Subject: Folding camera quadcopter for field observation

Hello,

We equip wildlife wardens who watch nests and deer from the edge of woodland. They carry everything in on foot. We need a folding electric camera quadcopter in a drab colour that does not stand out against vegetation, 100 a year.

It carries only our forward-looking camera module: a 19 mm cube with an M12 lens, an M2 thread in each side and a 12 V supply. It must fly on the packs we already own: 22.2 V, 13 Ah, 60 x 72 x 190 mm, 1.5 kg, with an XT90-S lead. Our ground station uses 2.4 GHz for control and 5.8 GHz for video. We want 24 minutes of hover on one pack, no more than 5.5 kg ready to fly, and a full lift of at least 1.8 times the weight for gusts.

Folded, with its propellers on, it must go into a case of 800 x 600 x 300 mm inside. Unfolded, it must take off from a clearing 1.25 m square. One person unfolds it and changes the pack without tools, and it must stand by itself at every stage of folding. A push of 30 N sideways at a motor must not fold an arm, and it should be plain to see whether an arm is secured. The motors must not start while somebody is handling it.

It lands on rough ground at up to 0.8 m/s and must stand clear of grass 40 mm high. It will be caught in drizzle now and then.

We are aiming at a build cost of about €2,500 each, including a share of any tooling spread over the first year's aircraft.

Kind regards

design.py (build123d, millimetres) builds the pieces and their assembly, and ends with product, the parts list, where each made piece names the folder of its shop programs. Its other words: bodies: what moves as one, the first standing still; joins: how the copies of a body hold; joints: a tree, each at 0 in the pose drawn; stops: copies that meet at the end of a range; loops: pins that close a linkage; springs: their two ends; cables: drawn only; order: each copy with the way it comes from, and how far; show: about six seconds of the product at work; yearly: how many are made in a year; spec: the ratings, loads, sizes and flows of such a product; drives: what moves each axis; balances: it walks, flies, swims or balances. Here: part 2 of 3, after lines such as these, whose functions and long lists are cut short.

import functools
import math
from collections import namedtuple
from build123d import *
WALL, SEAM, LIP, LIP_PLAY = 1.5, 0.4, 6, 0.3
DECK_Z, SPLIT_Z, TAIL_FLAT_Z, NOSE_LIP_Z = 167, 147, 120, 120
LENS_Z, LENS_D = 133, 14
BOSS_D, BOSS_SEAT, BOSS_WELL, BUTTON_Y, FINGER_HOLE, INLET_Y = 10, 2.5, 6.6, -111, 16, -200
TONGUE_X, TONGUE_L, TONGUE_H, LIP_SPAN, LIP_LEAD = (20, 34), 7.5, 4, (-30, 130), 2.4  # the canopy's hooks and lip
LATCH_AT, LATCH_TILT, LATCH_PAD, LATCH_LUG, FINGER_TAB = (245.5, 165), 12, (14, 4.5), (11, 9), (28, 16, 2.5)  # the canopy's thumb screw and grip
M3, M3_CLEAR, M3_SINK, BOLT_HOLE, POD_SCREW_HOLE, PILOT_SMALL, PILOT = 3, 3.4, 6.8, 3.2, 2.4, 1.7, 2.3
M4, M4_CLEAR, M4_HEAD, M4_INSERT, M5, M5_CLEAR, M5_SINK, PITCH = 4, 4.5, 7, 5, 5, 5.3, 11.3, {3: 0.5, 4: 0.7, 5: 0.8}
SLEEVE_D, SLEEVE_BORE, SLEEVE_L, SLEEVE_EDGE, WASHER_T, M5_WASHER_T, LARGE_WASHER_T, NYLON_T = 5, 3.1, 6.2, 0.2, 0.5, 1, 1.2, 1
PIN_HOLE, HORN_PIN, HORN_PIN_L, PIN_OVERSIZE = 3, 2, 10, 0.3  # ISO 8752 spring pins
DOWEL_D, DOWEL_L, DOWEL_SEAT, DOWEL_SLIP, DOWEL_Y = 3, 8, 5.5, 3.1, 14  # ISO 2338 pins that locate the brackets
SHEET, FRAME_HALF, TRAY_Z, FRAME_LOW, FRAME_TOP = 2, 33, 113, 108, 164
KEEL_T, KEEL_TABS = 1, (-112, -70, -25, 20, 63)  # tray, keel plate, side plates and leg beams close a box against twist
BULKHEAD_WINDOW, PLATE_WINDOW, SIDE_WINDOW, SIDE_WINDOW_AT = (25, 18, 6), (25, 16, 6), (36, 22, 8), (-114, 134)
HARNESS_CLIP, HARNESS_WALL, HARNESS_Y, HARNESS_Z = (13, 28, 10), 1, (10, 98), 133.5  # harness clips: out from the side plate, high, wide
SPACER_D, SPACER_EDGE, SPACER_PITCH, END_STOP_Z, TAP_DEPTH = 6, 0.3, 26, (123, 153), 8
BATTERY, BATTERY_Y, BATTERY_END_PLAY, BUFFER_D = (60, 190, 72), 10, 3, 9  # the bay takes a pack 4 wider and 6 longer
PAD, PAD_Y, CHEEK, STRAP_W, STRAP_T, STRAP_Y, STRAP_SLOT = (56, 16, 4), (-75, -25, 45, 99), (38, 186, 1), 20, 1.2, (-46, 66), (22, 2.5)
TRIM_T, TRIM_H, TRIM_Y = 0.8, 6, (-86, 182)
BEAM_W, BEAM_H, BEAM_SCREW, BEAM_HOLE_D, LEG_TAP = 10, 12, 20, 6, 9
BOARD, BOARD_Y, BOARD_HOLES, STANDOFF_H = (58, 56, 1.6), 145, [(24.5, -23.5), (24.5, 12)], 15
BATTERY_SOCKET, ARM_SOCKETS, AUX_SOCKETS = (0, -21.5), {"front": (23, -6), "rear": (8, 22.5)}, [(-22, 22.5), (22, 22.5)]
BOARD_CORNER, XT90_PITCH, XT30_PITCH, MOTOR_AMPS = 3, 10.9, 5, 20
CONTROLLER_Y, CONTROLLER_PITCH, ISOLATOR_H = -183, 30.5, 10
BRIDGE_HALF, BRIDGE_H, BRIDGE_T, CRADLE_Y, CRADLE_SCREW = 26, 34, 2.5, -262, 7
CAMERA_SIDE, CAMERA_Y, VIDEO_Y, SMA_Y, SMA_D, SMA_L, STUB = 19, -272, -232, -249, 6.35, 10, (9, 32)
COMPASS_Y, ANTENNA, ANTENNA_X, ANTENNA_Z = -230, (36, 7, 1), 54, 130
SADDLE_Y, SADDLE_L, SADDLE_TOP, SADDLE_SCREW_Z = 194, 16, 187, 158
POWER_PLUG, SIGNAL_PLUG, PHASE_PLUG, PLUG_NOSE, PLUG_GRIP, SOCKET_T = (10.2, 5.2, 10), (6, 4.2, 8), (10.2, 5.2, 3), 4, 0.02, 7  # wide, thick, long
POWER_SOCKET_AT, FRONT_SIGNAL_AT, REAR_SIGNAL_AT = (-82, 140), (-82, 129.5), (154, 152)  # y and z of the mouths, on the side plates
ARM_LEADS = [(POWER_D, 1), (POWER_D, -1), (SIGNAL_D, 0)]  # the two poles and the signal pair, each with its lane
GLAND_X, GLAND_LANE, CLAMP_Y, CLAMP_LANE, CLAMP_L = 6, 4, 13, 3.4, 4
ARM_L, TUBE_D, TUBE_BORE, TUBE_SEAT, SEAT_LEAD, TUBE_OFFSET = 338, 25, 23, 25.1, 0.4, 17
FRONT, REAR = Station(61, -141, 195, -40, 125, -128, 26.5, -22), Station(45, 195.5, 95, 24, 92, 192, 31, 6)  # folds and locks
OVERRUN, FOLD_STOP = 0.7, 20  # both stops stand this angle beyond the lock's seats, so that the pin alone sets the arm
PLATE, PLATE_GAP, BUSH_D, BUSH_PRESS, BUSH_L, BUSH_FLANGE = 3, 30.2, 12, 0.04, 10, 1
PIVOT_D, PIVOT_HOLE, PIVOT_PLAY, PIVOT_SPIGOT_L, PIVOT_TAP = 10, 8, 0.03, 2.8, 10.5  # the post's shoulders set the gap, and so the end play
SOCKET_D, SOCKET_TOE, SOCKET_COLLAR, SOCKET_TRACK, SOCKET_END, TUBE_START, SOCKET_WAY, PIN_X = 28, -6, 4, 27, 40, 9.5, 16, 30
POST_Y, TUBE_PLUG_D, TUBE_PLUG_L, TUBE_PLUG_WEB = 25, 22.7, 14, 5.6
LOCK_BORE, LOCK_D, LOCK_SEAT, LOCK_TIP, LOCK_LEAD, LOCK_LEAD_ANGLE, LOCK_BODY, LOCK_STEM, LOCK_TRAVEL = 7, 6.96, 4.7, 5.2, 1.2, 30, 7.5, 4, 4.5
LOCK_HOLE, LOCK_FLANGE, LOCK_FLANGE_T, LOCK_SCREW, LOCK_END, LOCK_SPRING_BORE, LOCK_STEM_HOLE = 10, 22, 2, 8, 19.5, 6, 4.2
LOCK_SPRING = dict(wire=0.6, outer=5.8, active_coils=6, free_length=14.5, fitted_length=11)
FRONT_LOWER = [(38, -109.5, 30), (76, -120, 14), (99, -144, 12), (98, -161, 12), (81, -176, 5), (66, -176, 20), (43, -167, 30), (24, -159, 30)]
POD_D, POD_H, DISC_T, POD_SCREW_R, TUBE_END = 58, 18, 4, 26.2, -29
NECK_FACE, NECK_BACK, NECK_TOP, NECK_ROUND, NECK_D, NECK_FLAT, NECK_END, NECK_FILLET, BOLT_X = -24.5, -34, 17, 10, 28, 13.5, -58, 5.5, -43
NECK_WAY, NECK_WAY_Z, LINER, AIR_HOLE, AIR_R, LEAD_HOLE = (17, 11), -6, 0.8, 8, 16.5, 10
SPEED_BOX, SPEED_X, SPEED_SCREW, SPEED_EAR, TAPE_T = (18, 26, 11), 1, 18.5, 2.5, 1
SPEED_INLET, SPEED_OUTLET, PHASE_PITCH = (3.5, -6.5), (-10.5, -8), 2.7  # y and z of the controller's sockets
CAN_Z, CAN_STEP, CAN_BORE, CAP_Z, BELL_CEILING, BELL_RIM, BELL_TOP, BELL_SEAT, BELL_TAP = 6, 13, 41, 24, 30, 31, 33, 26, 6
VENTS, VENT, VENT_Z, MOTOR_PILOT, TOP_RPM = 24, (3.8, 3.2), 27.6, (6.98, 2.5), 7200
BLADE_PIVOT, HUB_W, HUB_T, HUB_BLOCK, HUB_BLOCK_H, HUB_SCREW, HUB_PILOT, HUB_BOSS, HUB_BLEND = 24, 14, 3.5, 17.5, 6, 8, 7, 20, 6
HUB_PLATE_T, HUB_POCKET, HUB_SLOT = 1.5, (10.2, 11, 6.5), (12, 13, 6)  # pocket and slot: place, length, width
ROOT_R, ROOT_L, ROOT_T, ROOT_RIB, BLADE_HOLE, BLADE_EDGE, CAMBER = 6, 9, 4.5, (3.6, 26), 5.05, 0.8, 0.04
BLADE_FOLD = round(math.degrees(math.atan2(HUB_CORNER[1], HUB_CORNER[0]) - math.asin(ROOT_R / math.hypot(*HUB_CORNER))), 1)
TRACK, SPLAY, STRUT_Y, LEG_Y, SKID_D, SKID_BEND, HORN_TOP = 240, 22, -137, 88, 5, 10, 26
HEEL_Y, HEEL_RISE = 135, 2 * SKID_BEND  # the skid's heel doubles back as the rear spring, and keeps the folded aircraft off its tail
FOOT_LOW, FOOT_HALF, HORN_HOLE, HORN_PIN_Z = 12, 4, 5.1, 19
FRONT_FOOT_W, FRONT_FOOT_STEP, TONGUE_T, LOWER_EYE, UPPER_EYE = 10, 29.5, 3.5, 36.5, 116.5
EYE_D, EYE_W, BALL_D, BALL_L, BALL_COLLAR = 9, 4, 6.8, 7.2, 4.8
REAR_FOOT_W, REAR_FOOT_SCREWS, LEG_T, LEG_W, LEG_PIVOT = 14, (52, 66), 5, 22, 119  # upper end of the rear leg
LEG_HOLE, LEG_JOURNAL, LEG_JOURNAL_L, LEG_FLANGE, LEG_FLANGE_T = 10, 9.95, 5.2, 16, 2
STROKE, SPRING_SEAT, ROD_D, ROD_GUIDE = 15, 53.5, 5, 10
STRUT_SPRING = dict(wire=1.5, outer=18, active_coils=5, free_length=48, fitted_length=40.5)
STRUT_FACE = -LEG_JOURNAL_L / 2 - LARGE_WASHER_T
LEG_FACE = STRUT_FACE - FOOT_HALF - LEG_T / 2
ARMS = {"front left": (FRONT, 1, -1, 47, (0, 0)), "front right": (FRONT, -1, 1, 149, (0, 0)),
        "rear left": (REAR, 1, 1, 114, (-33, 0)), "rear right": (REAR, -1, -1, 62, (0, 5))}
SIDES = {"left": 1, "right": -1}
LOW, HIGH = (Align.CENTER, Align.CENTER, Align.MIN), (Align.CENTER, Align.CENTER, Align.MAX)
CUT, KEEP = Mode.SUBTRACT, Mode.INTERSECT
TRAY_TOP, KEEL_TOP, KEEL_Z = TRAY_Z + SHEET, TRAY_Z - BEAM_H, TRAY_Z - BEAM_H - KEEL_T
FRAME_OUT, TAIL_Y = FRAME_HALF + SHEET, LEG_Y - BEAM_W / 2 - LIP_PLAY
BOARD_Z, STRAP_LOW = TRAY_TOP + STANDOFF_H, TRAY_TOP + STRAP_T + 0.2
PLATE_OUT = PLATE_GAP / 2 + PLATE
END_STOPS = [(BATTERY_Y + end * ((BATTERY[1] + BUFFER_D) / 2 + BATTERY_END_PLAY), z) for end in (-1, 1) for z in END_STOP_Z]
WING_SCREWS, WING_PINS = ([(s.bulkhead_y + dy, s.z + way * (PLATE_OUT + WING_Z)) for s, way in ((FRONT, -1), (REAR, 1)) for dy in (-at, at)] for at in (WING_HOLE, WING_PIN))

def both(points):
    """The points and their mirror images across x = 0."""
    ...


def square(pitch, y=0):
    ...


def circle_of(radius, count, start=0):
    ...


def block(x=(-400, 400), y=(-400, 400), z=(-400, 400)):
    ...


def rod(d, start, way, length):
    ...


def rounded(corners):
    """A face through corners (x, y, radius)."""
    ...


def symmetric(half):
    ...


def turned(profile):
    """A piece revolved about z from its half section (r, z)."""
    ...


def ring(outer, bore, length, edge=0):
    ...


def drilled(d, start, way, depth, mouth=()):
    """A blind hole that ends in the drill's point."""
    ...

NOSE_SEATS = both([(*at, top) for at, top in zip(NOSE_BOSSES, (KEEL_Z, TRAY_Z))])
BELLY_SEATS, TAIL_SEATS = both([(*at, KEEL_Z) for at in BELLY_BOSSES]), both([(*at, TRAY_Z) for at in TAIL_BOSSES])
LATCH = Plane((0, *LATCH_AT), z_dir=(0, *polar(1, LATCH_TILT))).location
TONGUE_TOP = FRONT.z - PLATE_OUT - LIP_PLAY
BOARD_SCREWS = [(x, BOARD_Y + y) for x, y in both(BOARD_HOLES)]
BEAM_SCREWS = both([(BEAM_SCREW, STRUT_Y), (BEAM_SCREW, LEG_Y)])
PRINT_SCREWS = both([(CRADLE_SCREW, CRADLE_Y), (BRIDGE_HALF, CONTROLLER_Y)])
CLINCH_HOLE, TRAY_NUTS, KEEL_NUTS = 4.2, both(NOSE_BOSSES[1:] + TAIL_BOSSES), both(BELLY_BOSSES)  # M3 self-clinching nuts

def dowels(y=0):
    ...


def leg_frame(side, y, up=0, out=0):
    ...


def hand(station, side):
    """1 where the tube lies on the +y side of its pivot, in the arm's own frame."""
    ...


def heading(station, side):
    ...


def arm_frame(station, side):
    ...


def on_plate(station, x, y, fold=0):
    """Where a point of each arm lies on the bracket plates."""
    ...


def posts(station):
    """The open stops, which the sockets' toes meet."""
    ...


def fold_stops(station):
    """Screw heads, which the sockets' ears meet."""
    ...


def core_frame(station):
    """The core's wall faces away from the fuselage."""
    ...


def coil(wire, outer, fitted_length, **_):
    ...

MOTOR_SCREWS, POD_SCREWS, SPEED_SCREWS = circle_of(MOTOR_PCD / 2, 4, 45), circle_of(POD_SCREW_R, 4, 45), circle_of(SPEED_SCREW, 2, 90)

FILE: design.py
# Landing gear

def make_skid():
    """y is the aircraft's."""
    front, apex, rear_top = (0, STRUT_Y, HORN_TOP), HEEL_Y + SKID_BEND, HEEL_RISE + HORN_TOP
    with BuildPart() as skid:
        with BuildLine() as path:
            FilletPolyline(front, (0, STRUT_Y, 0), (0, HEEL_Y, 0), radius=SKID_BEND)
            ThreePointArc((0, HEEL_Y, 0), (0, apex, SKID_BEND), (0, HEEL_Y, HEEL_RISE))
            FilletPolyline((0, HEEL_Y, HEEL_RISE), (0, LEG_Y, HEEL_RISE), (0, LEG_Y, rear_top), radius=SKID_BEND)
        with BuildSketch(Plane(front)):
            Circle(SKID_D / 2)
        sweep(path=path.line)
        add([horn_pin_hole(rise).moved(Pos(0, y, 0)) for y, rise in ((STRUT_Y, 0), (LEG_Y, HEEL_RISE))], mode=CUT)
    return skid.part


def foot_outline(width, top, rise=0):
    """Seen from outside: across, and up the leg."""
    return symmetric([(width / 2, FOOT_LOW + rise, 2), (width / 2, top + width / 2, width / 2 - 0.5)])


def horn_hole(rise=0):
    return drilled(HORN_HOLE, (0, 0, FOOT_LOW + rise), (0, 0, 1), HORN_TOP - FOOT_LOW)


def horn_pin_hole(rise=0):
    return rod(HORN_PIN, (0, -REAR_FOOT_W, HORN_PIN_Z + rise), (0, 1, 0), 2 * REAR_FOOT_W)


FOOT_FACE = -BALL_L / 2
FOOT_BACK = FOOT_FACE - TONGUE_T


def make_front_foot():
    with BuildPart() as foot:
        with BuildSketch(Plane.YZ.offset(FOOT_BACK)):
            add(foot_outline(FRONT_FOOT_W, LOWER_EYE))
            with Locations((0, LOWER_EYE)):
                Circle(BOLT_HOLE / 2, mode=CUT)
        extrude(amount=FOOT_HALF - FOOT_BACK)
        add(block(x=(FOOT_FACE, 400), z=(FRONT_FOOT_STEP, 400)), mode=CUT)
        add([horn_hole(), horn_pin_hole()], mode=CUT)
    return foot.part


def make_rear_foot():
    with BuildPart() as foot:
        with BuildSketch(Plane.YZ):
            add(foot_outline(REAR_FOOT_W, REAR_FOOT_SCREWS[1], HEEL_RISE))
            with Locations([(0, z) for z in REAR_FOOT_SCREWS]):
                Circle(M3_CLEAR / 2, mode=CUT)
        extrude(amount=FOOT_HALF, both=True)
        add([horn_hole(HEEL_RISE), horn_pin_hole(HEEL_RISE)], mode=CUT)
    return foot.part


def make_rear_leg():
    """Flat: y runs up the leg."""
    with BuildPart() as leg:
        with BuildSketch():
            add(symmetric([(REAR_FOOT_W / 2, REAR_FOOT_SCREWS[0] - REAR_FOOT_W / 2, 6), (LEG_W / 2, LEG_PIVOT + LEG_W / 2, LEG_W / 2 - 1)]))
            with Locations([(0, y) for y in REAR_FOOT_SCREWS]):
                Circle(M3 / 2, mode=CUT)
            with Locations((0, LEG_PIVOT)):
                Circle(LEG_HOLE / 2, mode=CUT)
        extrude(amount=LEG_T)
    return leg.part


def leg_bush_profile():
    r, flange, bore, top = LEG_JOURNAL / 2, LEG_FLANGE / 2, M5_CLEAR / 2, LEG_JOURNAL_L + LEG_FLANGE_T
    return [(bore, 0), (r - 0.3, 0), (r, 0.3), (r, LEG_JOURNAL_L), (flange, LEG_JOURNAL_L), (flange, top - 0.5), (flange - 0.5, top),
            (M5_SINK / 2, top), (bore, top + bore - M5_SINK / 2)]


def make_leg_bush():
    """The screw clamps it to the beam through a large washer; a leg or a strut swings between washer and flange."""
    return turned(leg_bush_profile())


def make_eye_ball():
    with BuildPart() as ball:
        Sphere(BALL_D / 2)
        Cylinder(BALL_COLLAR / 2, BALL_L)
        Hole(SLEEVE_BORE / 2)
    return ball.part


GLAND_Z, COLLAR_Z = SPRING_SEAT + 1.5 + STROKE, SPRING_SEAT + STRUT_SPRING["fitted_length"]
ROD_THREAD = (GLAND_Z - STROKE - 7, GLAND_Z - STROKE)


def make_damper_body():
    """Its plain eye and long rod guide hold the front of the skid sideways."""
    g, c, bore = GLAND_Z, COLLAR_Z, ROD_D / 2 + 0.02
    with BuildPart() as body:
        add(turned([(bore, g), (5.5, g), (6.25, g + 1), (6.25, c - 1.5), (7.3, c - 1.5), (7.3, c), (9.5, c), (9.5, c + 3.5), (6.25, c + 3.5), (6.25, c + 6), (7.5, c + 6),
                    (7.5, c + 11), (4, c + 13), (0, c + 13), (0, c + 8), (5, c + 8), (5, g + ROD_GUIDE), (bore, g + ROD_GUIDE)]))
        with BuildSketch(Plane.YZ), Locations((0, UPPER_EYE)):
            Circle(LEG_FLANGE / 2)
            Rectangle(12, UPPER_EYE - c - 10, align=(Align.CENTER, Align.MAX))
            Circle(LEG_HOLE / 2, mode=CUT)
        extrude(amount=LEG_T / 2, both=True)
    return body.part


def make_damper_rod():
    (low, high), piston = ROD_THREAD, GLAND_Z + ROD_GUIDE
    return turned([(0, low), (M4 / 2, low), (M4 / 2, high), (ROD_D / 2, high), (ROD_D / 2, piston), (4.98, piston), (4.98, piston + 4), (0, piston + 4)])


def make_rod_end():
    s, (low, high) = SPRING_SEAT, ROD_THREAD
    with BuildPart() as end:
        add(turned([(0, s - 11), (2.8, s - 11), (3.8, s - 5), (9.5, s - 2), (9.5, s), (7.3, s), (7.3, high), (M4 / 2, high), (M4 / 2, low - 1), (0, low - 1)]))
        with BuildSketch(Plane.YZ), Locations((0, LOWER_EYE)):
            Circle(EYE_D / 2)
            Rectangle(5, 9, align=(Align.CENTER, Align.MIN))
        extrude(amount=EYE_W / 2, both=True)
        with Locations((0, 0, LOWER_EYE)):
            Sphere(BALL_D / 2 + 0.02, rotation=(0, 90, 0), mode=CUT)
    return end.part


def make_strut_spring():
    return coil(**STRUT_SPRING)


# Battery, boards and their holders

def make_distribution_board():
    with BuildPart() as board:
        with BuildSketch():
            RectangleRounded(*BOARD[:2], BOARD_CORNER)
            with Locations(both(BOARD_HOLES)):
                Circle(1.6, mode=CUT)
        extrude(amount=BOARD[2])
    return board.part


def make_battery():
    with BuildPart() as battery:
        Box(*BATTERY, align=LOW)
        fillet(battery.edges().filter_by(Axis.Y), 4)
    return battery.part


def foam_pad(width, length, thickness):
    with BuildPart() as pad:
        with BuildSketch():
            RectangleRounded(width, length, 5)
        extrude(amount=thickness)
    return pad.part


def make_battery_pad():
    """Keeps the pack off the screw heads and straps on the tray."""
    return foam_pad(*PAD)


def make_battery_cheek():
    """Lines a side plate."""
    return foam_pad(*CHEEK)


def make_edge_trim():
    """Over the top edge of a side plate, which lies on z = 0: it leads the pack in, and guards straps and leads."""
    half = SHEET / 2 + TRIM_T
    with BuildPart() as trim:
        with BuildSketch(Plane.XZ.offset(-TRIM_Y[1])):
            add(symmetric([(half, -TRIM_H, 0), (half, TRIM_T, 1.2)]))
            Rectangle(SHEET, TRIM_H, align=(Align.CENTER, Align.MAX), mode=CUT)
        extrude(amount=TRIM_Y[1] - TRIM_Y[0])
    return trim.part


def make_battery_strap():
    """Over the pack, and through the slots of the side plates."""
    half, top = FRAME_OUT + TRIM_T, TRAY_TOP + PAD[2] + BATTERY[2]
    inside = symmetric([(half, STRAP_LOW, 0), (half, FRAME_TOP + TRIM_T, 0), (BATTERY[0] / 2 - 0.3, top, 4)])
    with BuildPart() as strap:
        with BuildSketch(Plane.XZ):
            add(Face(inside.outer_wire().offset_2d(STRAP_T)))
            add(inside, mode=CUT)
        extrude(amount=STRAP_W / 2, both=True)
    return strap.part


def make_camera_cradle():
    """Stands on the tray, with the camera's screws on y = 0."""
    cheek, height, back = CAMERA_SIDE / 2, LENS_Z - TRAY_TOP, CRADLE_Y - CAMERA_Y
    with BuildPart() as cradle:
        with BuildSketch(Plane.YZ):
            add(rounded([(0, 0, 0), (back + 6, 0, 0), (back + 6, 9, 2), (4, height + 4, 3), (-4, height + 4, 3), (-4, 6, 3)]))
            with Locations((0, height)):
                Circle(1.15, mode=CUT)
        extrude(amount=cheek + 2.5, both=True)
        add(block(x=(-cheek, cheek), z=(height - cheek - 0.5, 400)), mode=CUT)
        add([rod(PILOT, (x, back, 0), (0, 0, 1), height - cheek) for x in (CRADLE_SCREW, -CRADLE_SCREW)], mode=CUT)
    return cradle.part


def make_receiver_bridge():
    """It carries the control radio, holds its two antennas clear of the metal frame, and holds the compass far ahead of the power leads."""
    reach, level, long = COMPASS_Y - CONTROLLER_Y, ANTENNA_Z - TRAY_TOP, ANTENNA[0] + 2
    with BuildPart() as bridge:
        with BuildSketch(Plane.XY.offset(BRIDGE_H)):
            Rectangle(2 * ANTENNA_X, 8)
            RectangleRounded(28, 24, 5)
            Rectangle(10, -reach, align=(Align.CENTER, Align.MAX))
            with Locations((0, reach)):
                RectangleRounded(20, 20, 3)
        extrude(amount=-BRIDGE_T)
        add(block(x=(-WALL / 2, WALL / 2), y=(reach, 0), z=(BRIDGE_H - 3 * BRIDGE_T, BRIDGE_H - BRIDGE_T)))
        for start in (ANTENNA_X - 2, -ANTENNA_X):
            with BuildSketch(Plane.YZ.offset(start)), Locations((0, level)):
                Rectangle(long, 8)
                Rectangle(8, 2 * (BRIDGE_H - level))
            extrude(amount=2)
        with Locations(both([(BRIDGE_HALF, 0)])):
            Cylinder(3.6, BRIDGE_H - 1, align=LOW)
            Cylinder(PILOT / 2, 10, align=LOW, mode=CUT)
    return bridge.part


def make_receiver_saddle():
    """It sits on the side plates, and holds the satellite receiver above all metal."""
    foot, inner = SADDLE_SCREW_Z - 4, FRAME_HALF - 9
    with BuildPart() as saddle:
        with BuildSketch(Plane.XZ):
            add(symmetric([(FRAME_HALF, foot, 0), (FRAME_HALF, FRAME_TOP, 0), (FRAME_OUT, FRAME_TOP, 0), (FRAME_OUT, FRAME_TOP + 2, 1), (17, SADDLE_TOP, 3)]))
            add(symmetric([(inner, foot, 0), (inner, foot + 8, 1), (FRAME_HALF - 2, FRAME_TOP + 1, 1), (16, SADDLE_TOP - 2, 2)]), mode=CUT)
        extrude(amount=SADDLE_L / 2, both=True)
        add(rod(PILOT, (-FRAME_HALF, 0, SADDLE_SCREW_Z), (1, 0, 0), 2 * FRAME_HALF), mode=CUT)
    return saddle.part


def module(size, *lumps, holes=()):
    """A bought board with its larger parts: (x, y, length, width, height)."""
    with BuildPart() as board:
        with BuildSketch():
            RectangleRounded(*size[:2], 2)
            if holes:
                with Locations(holes):
                    Circle(1.6, mode=CUT)
        extrude(amount=size[2])
        for x, y, *lump in lumps:
            with Locations((x, y, size[2])):
                Box(*lump, align=LOW)
    return board.part


def make_flight_controller():
    """30.5 mm hole pattern."""
    return module((38, 38, 1.6), (0, 0, 14, 14, 1.6), (0, 16, 22, 5, 4.4), (0, -16, 22, 5, 4.4), (16, 0, 5, 22, 4.4), (-16, 0, 5, 22, 4.4), holes=square(CONTROLLER_PITCH))


def make_satellite_receiver():
    return module((30, 30, 4), (0, 0, 25, 25, 4))


def make_compass():
    return module((16, 16, 2.5), (0, 0, 5, 5, 1))


def make_video_transmitter():
    """Its SMA jack points down through the tray."""
    jack = SMA_Y - VIDEO_Y
    with BuildPart() as transmitter:
        add(module((26, 26, 2.5), (0, -2, 20, 18, 3), (0, 10.5, 12, 4, 3.5)))
        add([block(x=(-4.5, 4.5), y=(jack - 4.5, 0), z=(0, 2.5)), rod(SMA_D, (0, jack, 0), (0, 0, -1), SMA_L)])
    return transmitter.part


def make_video_antenna():
    """The jack's end lies on z = 0."""
    r, end = STUB[0] / 2, 5 - STUB[1]
    return turned([(0, 0), (SMA_D / 2, 0), (SMA_D / 2, 5), (r, 5), (r, end + 1.5), (r - 1.5, end), (0, end)])


def make_control_radio():
    return module((24, 20, 2.5), (0, 0, 12, 14, 2), (9, -5, 4, 10, 3.5))


def make_radio_antenna():
    return module(ANTENNA)


def plug_nose(size, grip=0):
    """Along +z. Its two rounded corners key it."""
    x, y = size[0] / 2 - 1 + grip, size[1] / 2 - 0.8 + grip
    return Solid.extrude(rounded([(x, -y, 0), (x, y, 0), (-x, y, 1.2), (-x, -y, 1.2)]), (0, 0, PLUG_NOSE))


def make_plug(size):
    with BuildPart() as plug:
        Box(*size, align=HIGH)
        add(plug_nose(size, PLUG_GRIP))
    return plug.part


def make_plug_socket(size):
    with BuildPart() as socket:
        Box(size[0] + 1.8, SOCKET_T, size[2], align=LOW)
        add(plug_nose(size), mode=CUT)
    return socket.part


SPEED_FACE = SPEED_X - SPEED_BOX[0] / 2
SPEED_PLUGS = {"Power plug": (POWER_PLUG, Plane((SPEED_FACE, *SPEED_INLET), x_dir=(0, 0, 1), z_dir=(1, 0, 0)).location),
               "Signal plug": (SIGNAL_PLUG, Plane((SPEED_FACE, -SPEED_INLET[0], SPEED_INLET[1]), x_dir=(0, 0, 1), z_dir=(1, 0, 0)).location),
               "Phase plug": (PHASE_PLUG, Plane((AIR_R, *SPEED_OUTLET), x_dir=(1, 0, 0), z_dir=(0, -1, 0)).location)}


def make_speed_controller():
    """Its ears are screwed to the mount at z = 0, and press its heat spreader onto the gap pad."""
    (y, z), half = SPEED_OUTLET, SPEED_BOX[1] / 2
    with BuildPart() as controller:
        with BuildSketch():
            SlotCenterToCenter(2 * SPEED_SCREW, 8, rotation=90)
            Rectangle(8, 2 * half - 1, mode=CUT)
            with Locations(SPEED_SCREWS):
                Circle(BOLT_HOLE / 2, mode=CUT)
        extrude(amount=-SPEED_EAR)
        with Locations((SPEED_X, 0, -TAPE_T)):
            Box(*SPEED_BOX, align=HIGH)
        add(block(x=(SPEED_X + 4, AIR_R + 5.5), y=(y - PLUG_NOSE - 0.6, y), z=(z - SOCKET_T / 2, z + SOCKET_T / 2)))
        add([plug_nose(size).moved(spot) for size, spot in SPEED_PLUGS.values()], mode=CUT)
    return controller.part


def make_camera():
    """19 mm body with an M12 lens, looking along -y."""
    half = CAMERA_SIDE / 2
    with BuildPart() as camera:
        Box(CAMERA_SIDE, CAMERA_SIDE, CAMERA_SIDE)
        fillet(camera.edges().filter_by(Axis.Y), 2)
        add([rod(12, (0, -half, 0), (0, -1, 0), 9), rod(LENS_D, (0, -half - 9, 0), (0, -1, 0), 8)])
        add(Solid.make_cone(LENS_D / 2 - 1, 3, 1.5, Plane((0, -half - 17, 0), z_dir=(0, 1, 0))), mode=CUT)
        add([rod(2, (x, 0, 0), (-x, 0, 0), 4) for x in (half, -half)], mode=CUT)
    return camera.part


def make_tape(length, width):
    with BuildPart() as tape:
        Box(length, width, TAPE_T, align=LOW)
    return tape.part


def make_safety_button():
    with BuildPart() as button:
        add(turned([(0, -11), (4.75, -11), (4.75, -KEEL_T), (3.5, -KEEL_T), (3.5, 3.5), (2.8, 3.5), (2.8, 8), (0, 8)]))
        add(block(x=(-3, 3), y=(-0.3, 0.3), z=(-16, -11)))
    return button.part


# Standard parts

def hexagon(flats, z=0):
    return Face(Wire.make_polygon([(x, y, z) for x, y in circle_of(flats / math.sqrt(3), 6)]))


def screw(head, d, length, key, top, depth):
    with BuildPart() as piece:
        add(turned([(0, -length), (d / 2 - 0.3, -length), (d / 2, 0.3 - length), *head, (0, top)]))
        extrude(hexagon(key, top), depth, dir=(0, 0, -1), mode=CUT)
    return piece.part


def make_button_screw(length):
    return screw([(1.5, 0), (2.85, 0), (2.85, 0.3), (2.3, 1.1), (1.3, 1.65)], M3, length, 2, 1.65, 1.1)


def make_countersunk_screw(length, d=M3, key=2):
    return screw([(d / 2, -0.62 * d), (1.12 * d, 0)], d, length, key, 0, 0.37 * d)


def make_cap_screw(d, length, head, key):
    return screw([(d / 2, 0), (head / 2, 0), (head / 2, d - 0.2), (head / 2 - 0.2, d)], d, length, key, d, d / 2)


THUMB_L = 10


def make_thumb_screw():
    with BuildPart() as piece:
        add(turned([(0, -THUMB_L), (M4 / 2 - 0.4, -THUMB_L), (M4 / 2, 0.4 - THUMB_L), (M4 / 2, 0), (4, 0), (4, 6), (8, 6), (8, 9), (7.5, 9.5), (0, 9.5)]))
        with Locations((0, 0, 6)), PolarLocations(8.3, 18):
            Cylinder(0.8, 4, align=LOW, mode=CUT)
    return piece.part


def make_insert():
    return turned([(M4 / 2, -6), (M4_INSERT / 2, -6), (M4_INSERT / 2, 0), (M4 / 2, 0)])


def make_tapping_screw(d, head, height):
    with BuildPart() as piece:
        add(turned([(0, -9.5), (0.2, -9.5), (d / 2, 0.8 * d - 9.5), (d / 2, 0), (head / 2, 0), (head / 2, 0.55 * height), (head / 3, height), (0, height)]))
        with Locations((0, 0, height)), PolarLocations(0, 2, angular_range=180):
            Box(head / 2, 0.5, 0.9, align=HIGH, mode=CUT)
    return piece.part


def make_lock_nut(d, flats, body, height):
    with BuildPart() as nut:
        extrude(hexagon(flats), body)
        Cylinder(0.46 * flats, height, align=LOW)
        Hole(d / 2)
    return nut.part


def make_clinch_nut():
    return turned([(1.5, -0.9), (CLINCH_HOLE / 2, -0.9), (CLINCH_HOLE / 2, 0), (3.15, 0), (3.15, 1.5), (1.5, 1.5)])


def make_bush():
    r, bore, end = (BUSH_D + BUSH_PRESS) / 2, PIVOT_D / 2 + 0.01, BUSH_FLANGE - BUSH_L
    return turned([(bore, end), (r - 0.3, end), (r, end + 0.5), (r, 0), (8, 0), (8, BUSH_FLANGE), (bore + 0.3, BUSH_FLANGE), (bore, BUSH_FLANGE - 0.3)])


def make_spring_pin(d, length):
    """At its free size."""
    with BuildPart() as pin:
        add(ring(d + PIN_OVERSIZE, 0.6 * d + PIN_OVERSIZE, length, d / 10))
        add(block(x=(0, 400), y=(-0.15, 0.15)), mode=CUT)
    return pin.part


def make_nut(d, flats, height):
    with BuildPart() as nut:
        extrude(hexagon(flats), height)
        Hole(d / 2)
    return nut.part


def make_grommet(d, length, flange, wall):
    """A rubber sleeve below z = 0 with its flange above."""
    r = d / 2
    return turned([(r - wall, -length), (r - 0.3, -length), (r, 0.3 - length), (r, 0), (flange / 2, 0), (flange / 2, 1), (r - wall, 1)])


def make_lead_clamp():
    """It grips an arm's leads at the root of the tube, whose end is z = 0. It is slit to take them"""
    r = SOCKET_WAY / 2 + 0.15
    with BuildPart() as clamp:
        add(turned([(0, -CLAMP_L), (r - 0.5, -CLAMP_L), (r, 0.5 - CLAMP_L), (r, 0), (r + 2, 0), (r + 2, CLAMP_L), (0, CLAMP_L)]))
        for d, lane in ARM_LEADS:
            with Locations((CLAMP_Y - TUBE_OFFSET, lane * CLAMP_LANE)):
                Hole(d / 2)
    return clamp.part


def make_lead_gland():
    """It grips both arms' leads in a bracket plate below z = 0, with its flange above. It is slit to take them"""
    with BuildPart() as gland:
        for grown, depth in ((0, -PLATE), (1, 1)):
            with BuildSketch():
                RectangleRounded(*(size + k * grown for size, k in zip(PLATE_WINDOW, (2, 2, 1))))
            extrude(amount=depth)
        for d, lane in ARM_LEADS:
            with Locations(both([(GLAND_X, lane * GLAND_LANE)])):
                Hole(d / 2)
    return gland.part


def make_edge_liner():
    with BuildPart() as liner:
        with BuildSketch():
            SlotOverall(*NECK_WAY)
            offset(amount=-LINER, mode=CUT)
        extrude(amount=NECK_FACE - TUBE_END)
    return liner.part


def make_window_liner():
    """In a side plate below z = 0, with its flange above."""
    with BuildPart() as liner:
        for grown, depth in ((0, -SHEET), (1.5, LINER)):
            with BuildSketch():
                RectangleRounded(*(size + k * grown for size, k in zip(SIDE_WINDOW, (2, 2, 1))))
                RectangleRounded(*(size - k * LINER for size, k in zip(SIDE_WINDOW, (2, 2, 1))), mode=CUT)
            extrude(amount=depth)
    return liner.part


def make_harness_clip():
    """Sticks to the face x = 0, and opens at the top."""
    out, high, wide = HARNESS_CLIP
    with BuildPart() as clip:
        with BuildSketch(Plane.XZ), Locations((out / 2, 0)):
            RectangleRounded(out, high, 3)
            RectangleRounded(out - 2 * HARNESS_WALL, high - 2 * HARNESS_WALL, 3 - HARNESS_WALL, mode=CUT)
        extrude(amount=wide / 2, both=True)
        add(block(x=(3.5, 4.5), z=(0, 400)), mode=CUT)
    return clip.part


def make_isolator():
    with BuildPart() as isolator:
        Cylinder(3.5, ISOLATOR_H, align=LOW)
        add([rod(M3, (0, 0, 0), (0, 0, 1), 4.5), rod(M3, (0, 0, ISOLATOR_H), (0, 0, -1), 4.5)], mode=CUT)
    return isolator.part


# Where each copy goes, on which body, and how it is fitted

FITTED, JOINS, JOINTS, STOPS, LOOPS, SPRINGS, DRIVES, CABLES = {}, [], [], [], [], [], [], []
UP, DOWN, AHEAD = (0, 0, 1), (0, 0, -1), (0, -1, 0)


def fit(piece, body, *spots):
    """Places copies of a piece on a body, and gives their names."""
    known = FITTED.setdefault(piece, [])
    known += [(body, spot) for spot in spots]
    return [f"{piece}-{len(known) - k}" for k in reversed(range(len(spots)))]


def places(piece):
    return [spot for _, spot in FITTED[piece]]


def facing(way, *at):
    return Plane(at, z_dir=way).location


def point(frame, *at):
    return [round(v, 3) for v in (frame * Pos(*at)).position]


def way_in(frame, *way):
    return [round(v, 5) for v in (frame * Pos(*way)).position - frame.position]


def put(copies, way, travel):
    return {"put": copies, "from": list(way), "travel": travel}


def group(name, steps, way, travel):
    return [{"group": name, "steps": steps}, put([f"@{name}"], way, travel)]


def join(how, copies, to):
    JOINS.extend([copy, other, how] for copy in copies for other in to)


def hinge(name, on, moves, frame, axis, **more):
    JOINTS.append({"name": name, "type": "hinge", "on": on, "moves": moves, "at": point(frame, 0, 0, 0), "axis": list(axis), **more})


def stop(joint, at, one, other):
    STOPS.append({"joint": joint, "at": at, "between": [*one, *other]})


def cable(d, colour, *runs):
    """A lead through runs of corners: (body, frame, points). It turns each corner on a radius of a little over three diameters."""
    bodies, spots = zip(*((body, Vector(point(frame, *at))) for body, frame, points in runs for at in points))
    legs = [(b - a).normalized() for a, b in zip(spots, spots[1:])]
    through = [(bodies[0], spots[0], legs[0])]
    for body, at, before, after in zip(bodies[1:], spots[1:], legs, legs[1:]):
        half, radius = math.radians(before.get_angle(after)) / 2, 3.15 * d
        reach, middle = max(1, radius * math.tan(half)), at + (after - before) * (radius * math.tan(half / 2) / 2 / math.cos(half))
        bend = [(at - before * reach, before), *[(middle, before + after)] * (half > 0.5), (at + after * reach, after)]
        through += [(body, spot, way) for spot, way in bend if (spot - through[-1][1]).length > 0.5]
    through.append((bodies[-1], spots[-1], legs[-1]))
    CABLES.append({"d": d, "finish": f"{colour} rubber", "through": [[body, point(Pos(at), 0, 0, 0), way_in(Pos(), *way.normalized())] for body, at, way in through]})


def fixed(*points):
    return "frame", Pos(), points


def on_side(side, y, z, way=1):
    """The mouth of a socket on a side plate, for a plug that goes in aft (1) or forward (-1)."""
    return Plane((side * (FRAME_OUT + SOCKET_T / 2), y, z), x_dir=UP, z_dir=(0, way, 0)).location


# The arms plug into the frame's harness; the rear arms' power leads plug straight into the board
HARNESS_SOCKETS = [(kind, side, on_side(side, *at, way)) for side in (1, -1)
                   for kind, at, way in (("Power", POWER_SOCKET_AT, 1), ("Signal", FRONT_SIGNAL_AT, 1), ("Signal", REAR_SIGNAL_AT, -1))]


def fit_frame():
    tray, keel = fit("Tray", "frame", Pos(0, 0, TRAY_Z)), fit("Keel plate", "frame", Pos(0, 0, KEEL_Z))
    tray_nuts, keel_nuts = (fit("Clinch nut", "frame", *(Pos(x, y, z) for x, y in points)) for points, z in ((TRAY_NUTS, TRAY_TOP), (KEEL_NUTS, KEEL_TOP)))
    join("press", tray_nuts, tray)
    join("press", keel_nuts, keel)
    plates = fit("Side plate", "frame", *(Plane((x, 0, 0), x_dir=(0, 1, 0), z_dir=(1, 0, 0)).location for x in (FRAME_HALF, -FRAME_OUT)))
    bulkheads = fit("Bulkhead", "frame", Pos(0, FRONT.bulkhead_y, FRONT.z - PLATE_OUT), Pos(0, REAR.bulkhead_y, REAR.z + PLATE_OUT) * Rot(180, 0, 0))
    locating = []
    for bulkhead, spot in zip(bulkheads, places("Bulkhead")):
        pair = fit("Dowel pin", "frame", *(spot * Pos(x, y, -DOWEL_SEAT) for x, y in dowels()))
        join("press", pair, [bulkhead])
        locating.append(put(pair, way_in(spot, *UP), 10))
    spacers, buffers = (fit(piece, "frame", *(facing((1, 0, 0), -FRAME_HALF, y, z) for y, z in END_STOPS)) for piece in ("Frame spacer", "Battery buffer"))
    outside, stuck = {}, []
    for plate, side in zip(plates, (1, -1)):
        out = (side, 0, 0)
        screws = fit("Frame screw, thread lock", "frame", *(facing(out, side * FRAME_OUT, y, z) for y, z in END_STOPS + WING_SCREWS))
        pins = fit("Wing pin", "frame", *(facing((-side, 0, 0), side * FRAME_OUT, y, z) for y, z in WING_PINS))
        liner = fit("Window liner", "frame", Plane((side * FRAME_OUT, *SIDE_WINDOW_AT), x_dir=(0, 1, 0), z_dir=out).location)
        trim = fit("Edge trim", "frame", Pos(side * (FRAME_HALF + SHEET / 2), 0, FRAME_TOP))
        holders = fit("Harness clip", "frame", *(Pos(side * FRAME_OUT, y, HARNESS_Z) * Rot(0, 0, 90 - 90 * side) for y in HARNESS_Y))
        holders += [copy for kind, at_side, spot in HARNESS_SOCKETS if at_side == side for copy in fit(f"{kind} socket", "frame", spot)]
        JOINS.extend([pin, other, "press"] for k, pin in enumerate(pins) for other in (plate, bulkheads[k // 2]))
        join("glue", tray + keel + liner + trim + holders, [plate])
        outside[side] = put(screws + pins + liner, out, 15)
        stuck += [put(trim, UP, 15), put(holders, out, 15)]
    beams = fit("Front leg beam", "frame", Pos(0, STRUT_Y, TRAY_Z)) + fit("Rear leg beam", "frame", Pos(0, LEG_Y, TRAY_Z))
    beam_screws = fit("Frame screw, thread lock", "frame", *(Pos(x, y, TRAY_TOP) for x, y in BEAM_SCREWS))
    keel_screws = fit("Short screw, thread lock", "frame", *(facing(DOWN, x, y, KEEL_Z) for x, y in BEAM_SCREWS))
    standoffs = fit("Board standoff", "frame", *(Pos(x, y, TRAY_TOP) for x, y in BOARD_SCREWS))
    isolators = fit("Isolator", "frame", *(Pos(x, y, TRAY_TOP) for x, y in square(CONTROLLER_PITCH, CONTROLLER_Y)))
    from_below = [copy for piece, points in (("Board screw", BOARD_SCREWS), ("Controller screw, thread lock", square(CONTROLLER_PITCH, CONTROLLER_Y)))
                  for copy in fit(piece, "frame", *(facing(DOWN, x, y, TRAY_Z) for x, y in points))]
    button, button_nut = (fit(piece, "frame", facing(DOWN, 0, BUTTON_Y, KEEL_Z)) for piece in ("Safety button", "Button nut"))
    board = fit("Distribution board", "frame", Pos(0, BOARD_Y, BOARD_Z))
    board_screws = fit("Board screw", "frame", *(Pos(x, y, BOARD_Z + BOARD[2]) for x, y in BOARD_SCREWS))
    tail, tail_screws = fit_shell("Tail fairing", TAIL_SEATS)
    return [put(tray, UP, 10), put(tray_nuts, UP, 10), put(beams, DOWN, 20), put(beam_screws, UP, 15), put(standoffs + isolators, UP, 20), put(from_below, DOWN, 10),
            put(plates[:1], (1, 0, 0), 60), put(bulkheads + spacers, UP, 70), outside[1], put(buffers, (-1, 0, 0), 70), put(plates[1:], (-1, 0, 0), 60), outside[-1], *stuck,
            *group("keel", [put(keel, UP, 10), put(keel_nuts, UP, 10), put(button, UP, 20), put(button_nut, DOWN, 15)], DOWN, 30), put(keel_screws, DOWN, 15),
            put(board, UP, 50), put(board_screws, UP, 40), {"put": tail, "path": [[0, BEAM_W + 2, 0], [0, 0, -90]]}, put(tail_screws, DOWN, 30), *locating]


def fit_shell(piece, seats):
    return fit(piece, "frame", Pos()), fit("Frame screw, thread lock", "frame", *(facing(DOWN, x, y, top - BOSS_SEAT) for x, y, top in seats))


CONTROLLER_Z, BRIDGE_TOP = TRAY_TOP + ISOLATOR_H, TRAY_TOP + BRIDGE_H

def fit_avionics():
    controller = fit("Flight controller", "frame", Pos(0, CONTROLLER_Y, CONTROLLER_Z))
    controller_screws = fit("Controller screw, thread lock", "frame", *(Pos(x, y, CONTROLLER_Z + BOARD[2]) for x, y in square(CONTROLLER_PITCH, CONTROLLER_Y)))
    bridge, cradle = fit("Receiver bridge", "frame", Pos(0, CONTROLLER_Y, TRAY_TOP)), fit("Camera cradle", "frame", Pos(0, CAMERA_Y, TRAY_TOP))
    holder_screws = fit("Holder screw", "frame", *(facing(DOWN, x, y, TRAY_Z) for x, y in PRINT_SCREWS))
    saddle, camera = fit("Receiver saddle", "frame", Pos(0, SADDLE_Y, 0)), fit("Camera", "frame", Pos(0, CAMERA_Y, LENS_Z))
    steps = [put(controller, UP, 40), put(controller_screws, UP, 30)]
    for piece, tape, spot, base in (("Video transmitter", "Thermal pad", Pos(0, VIDEO_Y, TRAY_TOP), ["Tray-1"]), ("Control radio", "Foam tape", Pos(0, CONTROLLER_Y, BRIDGE_TOP), bridge),
                                    ("Compass", "Foam tape", Pos(0, COMPASS_Y, BRIDGE_TOP), bridge), ("Satellite receiver", "Foam tape", Pos(0, SADDLE_Y, SADDLE_TOP), saddle)):
        pad, unit = fit(tape, "frame", spot), fit(piece, "frame", spot * Pos(0, 0, TAPE_T))
        join("glue", pad, base + unit)
        steps += [put(pad, UP, 30), put(unit, UP, 30)]
        if piece == "Video transmitter":
            steps += [put(bridge + cradle + saddle, UP, 50), put(holder_screws, DOWN, 15), put(camera, UP, 30)]
    for side, along in ((1, (0, 1, 0)), (-1, UP)):  # one antenna lies, and the other stands
        out = (side, 0, 0)
        antenna = fit("Radio antenna", "frame", Plane((side * ANTENNA_X, CONTROLLER_Y, ANTENNA_Z), x_dir=along, z_dir=out).location)
        join("glue", antenna, bridge)
        screws = fit("Camera screw", "frame", facing(out, side * (CAMERA_SIDE / 2 + 2.5), CAMERA_Y, LENS_Z))
        screws += fit("Holder screw", "frame", facing(out, side * FRAME_OUT, SADDLE_Y, SADDLE_SCREW_Z))
        steps.append(put(antenna + screws, out, 15))
    return steps


def fit_motor(name, pod, mount):
    arm, rotor, (_, _, spin, hub_angle, _) = f"{name} arm", f"{name} rotor", ARMS[name]
    face = pod * Pos(0, 0, DISC_T)
    axle = Pos(face.position) * Rot(0, 0, hub_angle)
    motor = fit("Motor stator", arm, face) + fit("Motor rotor", rotor, axle)
    hinge(rotor, arm, rotor, axle, (0, 0, spin))
    # 400 rpm/V at 20.4 V under load: 7200 rpm, where a rotor takes 0.46 N m and 20 A, and lifts 25 N
    DRIVES.append({"joint": rotor, "by": motor, "rated": 0.35, "peak": 0.5, "speed": TOP_RPM * 6})
    screws = fit("Motor screw, thread lock", arm, *(pod * facing(DOWN, x, y, 0) for x, y in MOTOR_SCREWS))
    sleeve = fit("Motor lead grommet", arm, pod * facing(DOWN, AIR_R, 0, 0))
    join("glue", sleeve, mount)
    pad, controller = fit("Gap pad", arm, pod * Pos(SPEED_X, 0, -TAPE_T)), fit("Speed controller", arm, pod)
    join("glue", pad, controller)
    controller_screws = fit("Short screw, thread lock", arm, *(pod * facing(DOWN, x, y, -SPEED_EAR) for x, y in SPEED_SCREWS))
    plugs = [(fit(piece, arm, pod * spot), pod * spot) for piece, (_, spot) in SPEED_PLUGS.items()]
    join("press", [copy for (copy,), _ in plugs], controller)
    return [put(motor, UP, 30), put(screws + sleeve, DOWN, 25),
            *group(f"{name} controller", [put(controller, UP, 10), put(pad, UP, 10), *(put(plug, way_in(spot, *DOWN), 6) for plug, spot in plugs)], DOWN, 25),
            put(controller_screws, DOWN, 20)]


def fit_propeller(name, pod):
    rotor, (_, _, spin, hub_angle, folds) = f"{name} rotor", ARMS[name]
    seat = Pos(point(pod, 0, 0, DISC_T + BELL_TOP)) * Rot(0, 0, hub_angle)
    hub, plate = fit("Propeller hub", rotor, seat), fit("Hub plate", rotor, seat * Pos(0, 0, HUB_T + SLEEVE_L))
    hub_screws = fit("Hub screw, thread lock", rotor, *(seat * Pos(x, 0, HUB_T) for x in (HUB_SCREW, -HUB_SCREW)))
    pivots = [seat * Rot(0, 0, turn) * Pos(BLADE_PIVOT, 0, HUB_T) for turn in (0, 180)]
    sleeves, washers = fit("Pivot sleeve", rotor, *pivots), fit("Nylon washer", rotor, *pivots)
    waves = fit("Wave washer", rotor, *(at * Pos(0, 0, NYLON_T + ROOT_T) for at in pivots))
    screws = fit("Pivot screw, thread lock", rotor, *(at * Pos(0, 0, SLEEVE_L + HUB_PLATE_T) for at in pivots))
    blades = []
    for k, (at, fold) in enumerate(zip(pivots, folds)):
        body, ends = f"{name} blade {k + 1}", [-BLADE_FOLD - fold, BLADE_FOLD - fold]
        blade = fit("Blade CCW" if spin > 0 else "Blade CW", body, at * Pos(0, 0, NYLON_T + ROOT_T / 2) * Rot(0, 0, fold))
        hinge(body, rotor, body, at, UP, range=ends, holds_by=[waves[k], *blade])
        SPRINGS.append({"copy": waves[k], "from": [body, point(at, 0, 0, NYLON_T + ROOT_T)], "to": [rotor, point(at, 0, 0, SLEEVE_L)]})
        for end in ends:
            stop(body, end, blade, hub)
        blades += blade
    return [put(hub, UP, 15), put(hub_screws, UP, 20), *(put(copies, UP, 20) for copies in (sleeves, washers, blades, waves, plate, screws))]


def pod_frame(station, side):
    return arm_frame(station, side) * Pos(ARM_L, hand(station, side) * TUBE_OFFSET)


def parked(name):
    """The rotor's turn that lays its blades along the arm."""
    station, side, spin, hub_angle, _ = ARMS[name]
    return spin * (heading(station, side) - hub_angle) % 180


def fit_lock(name):
    """Gives the pin, and the steps that build the lock and screw it under the plate."""
    (station, side, *_), lock = ARMS[name], f"{name} lock"
    seat = arm_frame(station, side) * Rot(0, 0, hand(station, side) * station.lock_turn) * Pos(station.lock_r, 0, -PLATE_GAP / 2)
    floor = -LOCK_BODY - LOCK_SPRING["fitted_length"]
    housing, spring = fit("Lock housing", "frame", seat), fit("Lock spring", "frame", seat * Pos(0, 0, floor))
    pin, knob = fit("Lock pin", lock, seat), fit("Lock knob", lock, seat)
    screws = fit("Lock screw, thread lock", "frame", *(seat * facing(DOWN, x, 0, -PLATE - LOCK_FLANGE_T) for x in (LOCK_SCREW, -LOCK_SCREW)))
    join("glue", knob, pin)  # thread lock
    JOINTS.append({"name": lock, "type": "slide", "on": "frame", "moves": lock, "at": point(seat, 0, 0, 0), "axis": DOWN, "range": [0, LOCK_TRAVEL]})
    stop(lock, 0, knob, housing)
    stop(lock, LOCK_TRAVEL, pin, housing)
    SPRINGS.append({"copy": spring[0], "from": ["frame", point(seat, 0, 0, floor)], "to": [lock, point(seat, 0, 0, -LOCK_BODY)]})
    return pin, [*group(lock, [put(housing, UP, 10), put(spring, UP, 25), put(pin, UP, 30)], DOWN, 15), put(screws, DOWN, 25), put(knob, DOWN, 20)]


def fit_arm(name, pin, open_stop, fold_stop):
    (station, side, *_), arm, fold = ARMS[name], f"{name} arm", f"{name} fold"
    root, pod, way = arm_frame(station, side), pod_frame(station, side), hand(station, side)
    outward, ends = way_in(root, 1, 0, 0), [-OVERRUN, station.fold + OVERRUN]
    socket = fit("Root socket A" if way > 0 else "Root socket B", arm, root)
    tube, mount, cover = fit("Arm tube", arm, root * Pos(0, way * TUBE_OFFSET)), fit("Motor mount", arm, pod), fit("Pod cover", arm, pod)
    tube_pin = fit("Tube pin", arm, root * Pos(PIN_X, way * TUBE_OFFSET, -SOCKET_D / 2))
    plug = fit("Tube plug", arm, pod * Pos(BOLT_X - TUBE_PLUG_L / 2) * Rot(0, 90, 0))
    bushes = fit("Hinge bush", arm, root * Pos(0, 0, SOCKET_D / 2), root * facing(DOWN, 0, 0, -SOCKET_D / 2))
    bolt, nut = fit("Cross bolt", arm, pod * Pos(BOLT_X, 0, NECK_FLAT)), fit("Cross nut, thread lock", arm, pod * facing(DOWN, BOLT_X, 0, -NECK_FLAT))
    pod_screws = fit("Pod screw", arm, *(pod * Pos(x, y, DISC_T) for x, y in POD_SCREWS))
    clamp = fit("Lead clamp", arm, root * Plane((TUBE_START, way * TUBE_OFFSET, 0), x_dir=(0, way, 0), z_dir=(1, 0, 0)).location)
    liner = fit("Edge liner", arm, pod * Plane((TUBE_END, 0, NECK_WAY_Z), x_dir=(0, 1, 0), z_dir=(1, 0, 0)).location)
    join("glue", tube, socket + mount + plug)
    join("press", tube_pin + bushes + clamp, socket)
    join("press", tube_pin, tube)
    join("glue", liner, mount)
    hinge(fold, "frame", arm, root, (0, 0, -way), range=ends, after={f"{name} lock": LOCK_TRAVEL, f"{name} rotor": parked(name)}, holds_by=pin + socket)
    for end, other in zip(ends, (open_stop, fold_stop)):
        stop(fold, end, socket, [other])
    return group(arm, [put(socket, UP, 10), put(clamp, outward, 50), put(tube, outward, 40), put(tube_pin, UP, 35), put(plug, outward, 25), put(mount, outward, 40),
                       put(bolt, UP, 40), put(nut, DOWN, 12), put(liner, outward, 10), *fit_motor(name, pod, mount),
                       put(cover, DOWN, 25), put(pod_screws, UP, 45), put(bushes[:1], UP, 10), put(bushes[1:], DOWN, 10)], UP, 45)


def fit_bracket(station, end):
    low, high, outside = station.z - PLATE_OUT, station.z + PLATE_OUT, UP if station is FRONT else DOWN
    lock_plate, top_plate = fit(f"{end.title()} lock plate", "frame", Pos(0, 0, low)), fit(f"{end.title()} top plate", "frame", Pos(0, 0, high - PLATE))
    pattern, axes = square(SPACER_PITCH, station.bulkhead_y), on_plate(station, 0, 0)
    pivots, stop_posts, folded, spacers = (fit(piece, "frame", *(Pos(x, y, low + PLATE) for x, y in points)) for piece, points in (
        ("Pivot post", axes), ("Stop post", posts(station)), ("Fold stop screw, thread lock", fold_stops(station)), ("Bracket spacer", pattern)))
    core = fit("Bracket core", "frame", core_frame(station))
    gland = fit("Lead gland", "frame", Plane((0, station.bulkhead_y, station.z - outside[2] * PLATE_GAP / 2), x_dir=(1, 0, 0), z_dir=outside).location)
    join("glue", spacers, core)
    join("glue", gland, lock_plate if station is FRONT else top_plate)
    under, over = [], []
    for steps, way, z in ((under, DOWN, low), (over, UP, high)):
        washers = fit("Pivot washer", "frame", *(facing(way, x, y, z) for x, y in axes))
        screws = fit("Hinge screw, thread lock", "frame", *(facing(way, x, y, z + way[2] * M5_WASHER_T) for x, y in axes))
        screws += fit("Post screw, thread lock", "frame", *(facing(way, x, y, z) for x, y in posts(station)))
        steps += [put(washers, way, 10), put(screws, way, 15)]
    heads = [facing(outside, x, y, station.z + outside[2] * PLATE_OUT) for x, y in pattern]
    flush = 2 * (station is FRONT)
    bolts = fit("Flush bracket bolt, thread lock", "frame", *heads[:flush]) + fit("Bracket bolt, thread lock", "frame", *heads[flush:])
    pins, lock_steps = zip(*(fit_lock(f"{end} {side}") for side in SIDES))
    arms = [step for side, *met in zip(SIDES, pins, stop_posts, folded) for step in fit_arm(f"{end} {side}", *met)]
    base = [put(lock_plate, UP, 10), *([put(gland, UP, 10)] if station is FRONT else [])]
    lid = [put(top_plate, UP, 20)] if station is FRONT else group("rear lid", [put(top_plate, UP, 10), put(gland, DOWN, 10)], UP, 20)
    return [*group(f"{end} bracket", [*base, *lock_steps[0], *lock_steps[1], put(pivots + stop_posts + folded, UP, 10), *under,
                                      put(core, UP, 10), put(spacers, UP, 35), *arms, *lid, *over], outside, 40), put(bolts, outside, 55)]


def fit_plugs():
    steps, count = [], {}
    for kind, _, spot in HARNESS_SOCKETS:
        count[kind] = count.get(kind, 0) + 1
        plug = fit(f"{kind} plug", "frame", spot)
        join("press", plug, [f"{kind} socket-{count[kind]}"])
        steps.append(put(plug, way_in(spot, *DOWN), PLUG_NOSE + 2))
    return steps


def fit_stack(body, spot, *layers):
    """Pieces along the spot's x axis, each at its distance."""
    return [fit(piece, body, spot * Rot(0, 90, 0) * Pos(0, 0, at)) for piece, at in layers]


def opposite(side, a, b):
    return math.degrees(math.acos((a * a + b * b - side * side) / (2 * a * b)))


# The turns of leg and strut when the strut is closed, from the triangle of the three pins
TO_FOOT, TO_TOP = (math.hypot(LEG_Y - STRUT_Y, LEG_PIVOT - z) for z in (LOWER_EYE, UPPER_EYE))
STRUT_L = UPPER_EYE - LOWER_EYE
LEG_SWING = math.floor(100 * (opposite(STRUT_L, TO_FOOT, TO_TOP) - opposite(STRUT_L - STROKE, TO_FOOT, TO_TOP))) / 100
STRUT_SWING = round(opposite(TO_FOOT, STRUT_L - STROKE, TO_TOP) - opposite(TO_FOOT, STRUT_L, TO_TOP), 2)


def fit_gear(name, side):
    leg, body, piston = f"{name} leg", f"{name} strut", f"{name} strut rod"
    front, rear = (functools.partial(leg_frame, side, y) for y in (STRUT_Y, LEG_Y))
    out, inward, up, down = (way_in(front(), *way) for way in ((1, 0, 0), (-1, 0, 0), UP, DOWN))
    skid = fit("Skid", leg, leg_frame(side, 0) * Rot(0, 0, 90 - 90 * side))
    feet = fit("Front foot", leg, front()) + fit("Rear foot", leg, rear())
    pins = fit("Horn pin", leg, *(spot * facing((0, 1, 0), 0, -HORN_PIN_L / 2, 0) for spot in (front(HORN_PIN_Z), rear(HORN_PIN_Z + HEEL_RISE))))
    plate = fit("Rear leg", leg, rear(0, -FOOT_HALF - LEG_T) * Plane.YZ.location)
    leg_screws = fit("Pivot screw, thread lock", leg, *(rear(z, FOOT_HALF) * Rot(0, 90, 0) for z in REAR_FOOT_SCREWS))
    (leg_thrust, leg_bush, leg_pivot), (thrust, bush, pivot) = (
        fit_stack("frame", spot, ("Large washer", 0), ("Leg bush", LARGE_WASHER_T), ("Leg screw, thread lock", LARGE_WASHER_T + LEG_JOURNAL_L + LEG_FLANGE_T))
        for spot in (rear(LEG_PIVOT, LEG_FACE), front(UPPER_EYE, STRUT_FACE)))
    ball, washer, bolt = fit_stack(leg, front(LOWER_EYE), ("Rod end ball", 0), ("Washer", BALL_L / 2), ("Foot bolt", BALL_L / 2 + WASHER_T))
    nut = fit("Lock nut", leg, front(LOWER_EYE, FOOT_BACK) * Rot(0, -90, 0))
    damper, damper_rod, rod_end = fit("Damper body", body, front()), fit("Damper rod", piston, front()), fit("Rod end", piston, front())
    spring = fit("Strut spring", body, front(SPRING_SEAT))
    join("glue", feet, skid)
    JOINS.extend([pin, other, "press"] for pin, foot in zip(pins, feet) for other in (foot, *skid))
    axis = [-side * v for v in out]
    hinge(leg, "frame", leg, rear(LEG_PIVOT), axis, range=[0, LEG_SWING])
    hinge(body, "frame", body, front(UPPER_EYE), axis, range=[0, STRUT_SWING])
    JOINTS.append({"name": piston, "type": "slide", "on": body, "moves": piston, "at": point(front(GLAND_Z), 0, 0, 0), "axis": up, "range": [0, STROKE]})
    LOOPS.append({"between": [piston, leg], "type": "ball", "at": point(front(LOWER_EYE), 0, 0, 0), "axis": axis})
    stop(leg, 0, damper_rod, damper)
    stop(leg, LEG_SWING, rod_end, damper)
    SPRINGS.append({"copy": spring[0], "from": [piston, point(front(SPRING_SEAT), 0, 0, 0)], "to": [body, point(front(COLLAR_Z), 0, 0, 0)]})
    return [put(leg_thrust + thrust, out, 15),
            *group(leg, [put(skid, UP, 10), put(feet, up, 25), put(pins, AHEAD, 15), put(plate, inward, 10), put(leg_screws, out, 20)], out, 30),
            *group(body, [put(damper + damper_rod, UP, 10), put(spring, down, 55), put(rod_end + ball, down, 15)], out, 30),
            put(leg_bush + bush + washer, out, 15), put(leg_pivot + pivot + bolt, out, 25), put(nut, inward, 10)]


def fit_nose_and_belly():
    (nose, nose_screws), (belly, belly_screws) = fit_shell("Nose fairing", NOSE_SEATS), fit_shell("Belly", BELLY_SEATS)
    cover, antenna = fit("Nose cover", "frame", Pos(0, 0, DECK_Z)), fit("Video antenna", "frame", Pos(0, SMA_Y, TRAY_TOP + TAPE_T - SMA_L))
    join("glue", cover, nose)
    return [*group("nose", [put(nose, UP, 10), put(cover, UP, 10)], AHEAD, 210), put(nose_screws + antenna, DOWN, 30), put(belly, DOWN, 60), put(belly_screws, DOWN, 30)]


BATTERY_Z = TRAY_TOP + PAD[2]


def fit_battery():
    pads, battery = fit("Battery pad", "frame", *(Pos(0, y, TRAY_TOP) for y in PAD_Y)), fit("Battery", "frame", Pos(0, BATTERY_Y, BATTERY_Z))
    cheeks = fit("Battery cheek", "frame", *(Pos(side * FRAME_HALF, BATTERY_Y, BATTERY_Z + CHEEK[0] / 2 + 0.5) * Rot(0, -90 * side, 0) for side in (1, -1)))
    JOINS.extend([cheek, f"Side plate-{k}", "glue"] for k, cheek in enumerate(cheeks, 1))
    straps = fit("Battery strap", "frame", *(Pos(0, y, 0) for y in STRAP_Y))
    canopy, thumb_screw = fit("Canopy", "frame", Pos()), fit("Thumb screw", "frame", LATCH)
    insert, aft = fit("Canopy insert", "frame", LATCH * Pos(0, 0, -LATCH_PAD[1])), way_in(LATCH, *UP)
    join("glue", pads, ["Tray-1"])
    join("tie", straps, battery)  # closed by buckle and hook-and-loop
    join("press", insert, ["Tail fairing-1"])
    hook = {"at": [0, FRONT_LOWER[0][1], TONGUE_TOP], "axis": [1, 0, 0], "angle": 3}
    return [put(insert, aft, 10), put(pads, UP, 70), put(cheeks[:1], (-1, 0, 0), 10), put(cheeks[1:], (1, 0, 0), 10), put(battery, UP, 80), {"put": straps, "in_place": "threaded"},
            {"put": canopy, "turn": hook, "path": [[0, TONGUE_L, 0], [0, 0, 80]]}, put(thumb_screw, aft, 20)]


# Each arm's leads are threaded through its tube before the mount goes on, and through the gland before the bracket is closed.
# The frame's harness is laid in its clips before the shells go on. Leads have no step of their own
ORDER = [*fit_frame(), *fit_avionics(), *fit_bracket(FRONT, "front"), *fit_bracket(REAR, "rear"), *fit_plugs(), *fit_nose_and_belly(),
         *(step for name, side in SIDES.items() for step in fit_gear(name, side)),
         *(step for name, (station, side, *_) in ARMS.items() for step in fit_propeller(name, pod_frame(station, side))), *fit_battery()]


# Wiring
# Rail 22.2 V, 27 A in hover and 82 A at most: battery with its 100 A fuse, 10 AWG leads, anti-spark XT90-S plug (the isolator), shunt on the distribution board.
#   Each of the four motors: its own 40 A speed controller in the pod, fed through XT30 plugs by two 16 AWG leads (20 A at most),
#   with three phase leads to the stator and a signal pair from the flight controller. The controllers need no encoder or brake.
# Rail 5 V, 1 A: converter on the board, four-core lead to the flight controller with the current and voltage readings.
#   From the flight controller, one lead each: satellite receiver, compass, control radio, and the safety button, which blocks all motor outputs.
#   The controller frees them 30 s after the button is pressed, and blocks them again when the motors stop after a landing, or after 60 s without a take-off.
#   From the control radio, a coaxial lead to each antenna.
# Rail 12 V, 1 A: converter on the board, a two-core lead each to the video transmitter and the camera, which a video lead joins.
BOARD_TOP, PLUG_Z, SOCKET_X = BOARD_Z + BOARD[2], CONTROLLER_Z + BOARD[2] + 2.2, FRAME_OUT + SOCKET_T / 2
PORT, POWER_X, DUCT_X, DUCT_Z, SILL_Z, OVER_Z = 18.5, 43, (SOCKET_X, 40.8, 43.4), 123.5, 126.3, 170  # the flight controller's sockets, and the harness's lanes
# An arm's leads are gripped in the gland and in the clamp. The service loop between is long enough to wrap the hinge boss when the arm folds.
# Corners of the loop: x, y, height over the tube's axis, and the step from lane to lane in y and in z
SERVICE_LOOP = {FRONT: [(GLAND_X, -128, 0, GLAND_LANE, 0), (21, -128, 0, 3, 2.4), (34, -115, 0, 0, CLAMP_LANE), (48, -115, 0, 0, CLAMP_LANE)],
                REAR: [(GLAND_X, 192, -7, GLAND_LANE, 1.5), (31, 183, -5, 0, CLAMP_LANE)]}


def pole_z(lane):
    return POWER_SOCKET_AT[1] + lane * XT30_PITCH / 2


def lead_to_bracket(station, side, lane):
    """From its plug to the bulkhead's window."""
    y = station.bulkhead_y + lane * GLAND_LANE
    if station is FRONT:
        start, z = (POWER_SOCKET_AT[0] - POWER_PLUG[2], pole_z(lane)) if lane else (FRONT_SIGNAL_AT[0] - SIGNAL_PLUG[2], FRONT_SIGNAL_AT[1])
        return [(side * SOCKET_X, start, z), (side * SOCKET_X, -107, z), (side * GLAND_X, y, z)]
    if not lane:
        (start, z), turn = REAR_SIGNAL_AT, 177
        return [(side * x, *rest) for x, *rest in ((SOCKET_X, start + SIGNAL_PLUG[2], z), (SOCKET_X, turn, z), (SOCKET_X, turn, OVER_Z), (19, turn, OVER_Z), (19, y, 150), (GLAND_X, y, 150))]
    (socket_x, socket_y), top = ARM_SOCKETS["rear"], 165 + 2.5 * lane
    at = (side * socket_x - lane * XT30_PITCH / 2, BOARD_Y + socket_y)
    return [(*at, BOARD_TOP), (*at, top), (side * GLAND_X, y, top)]
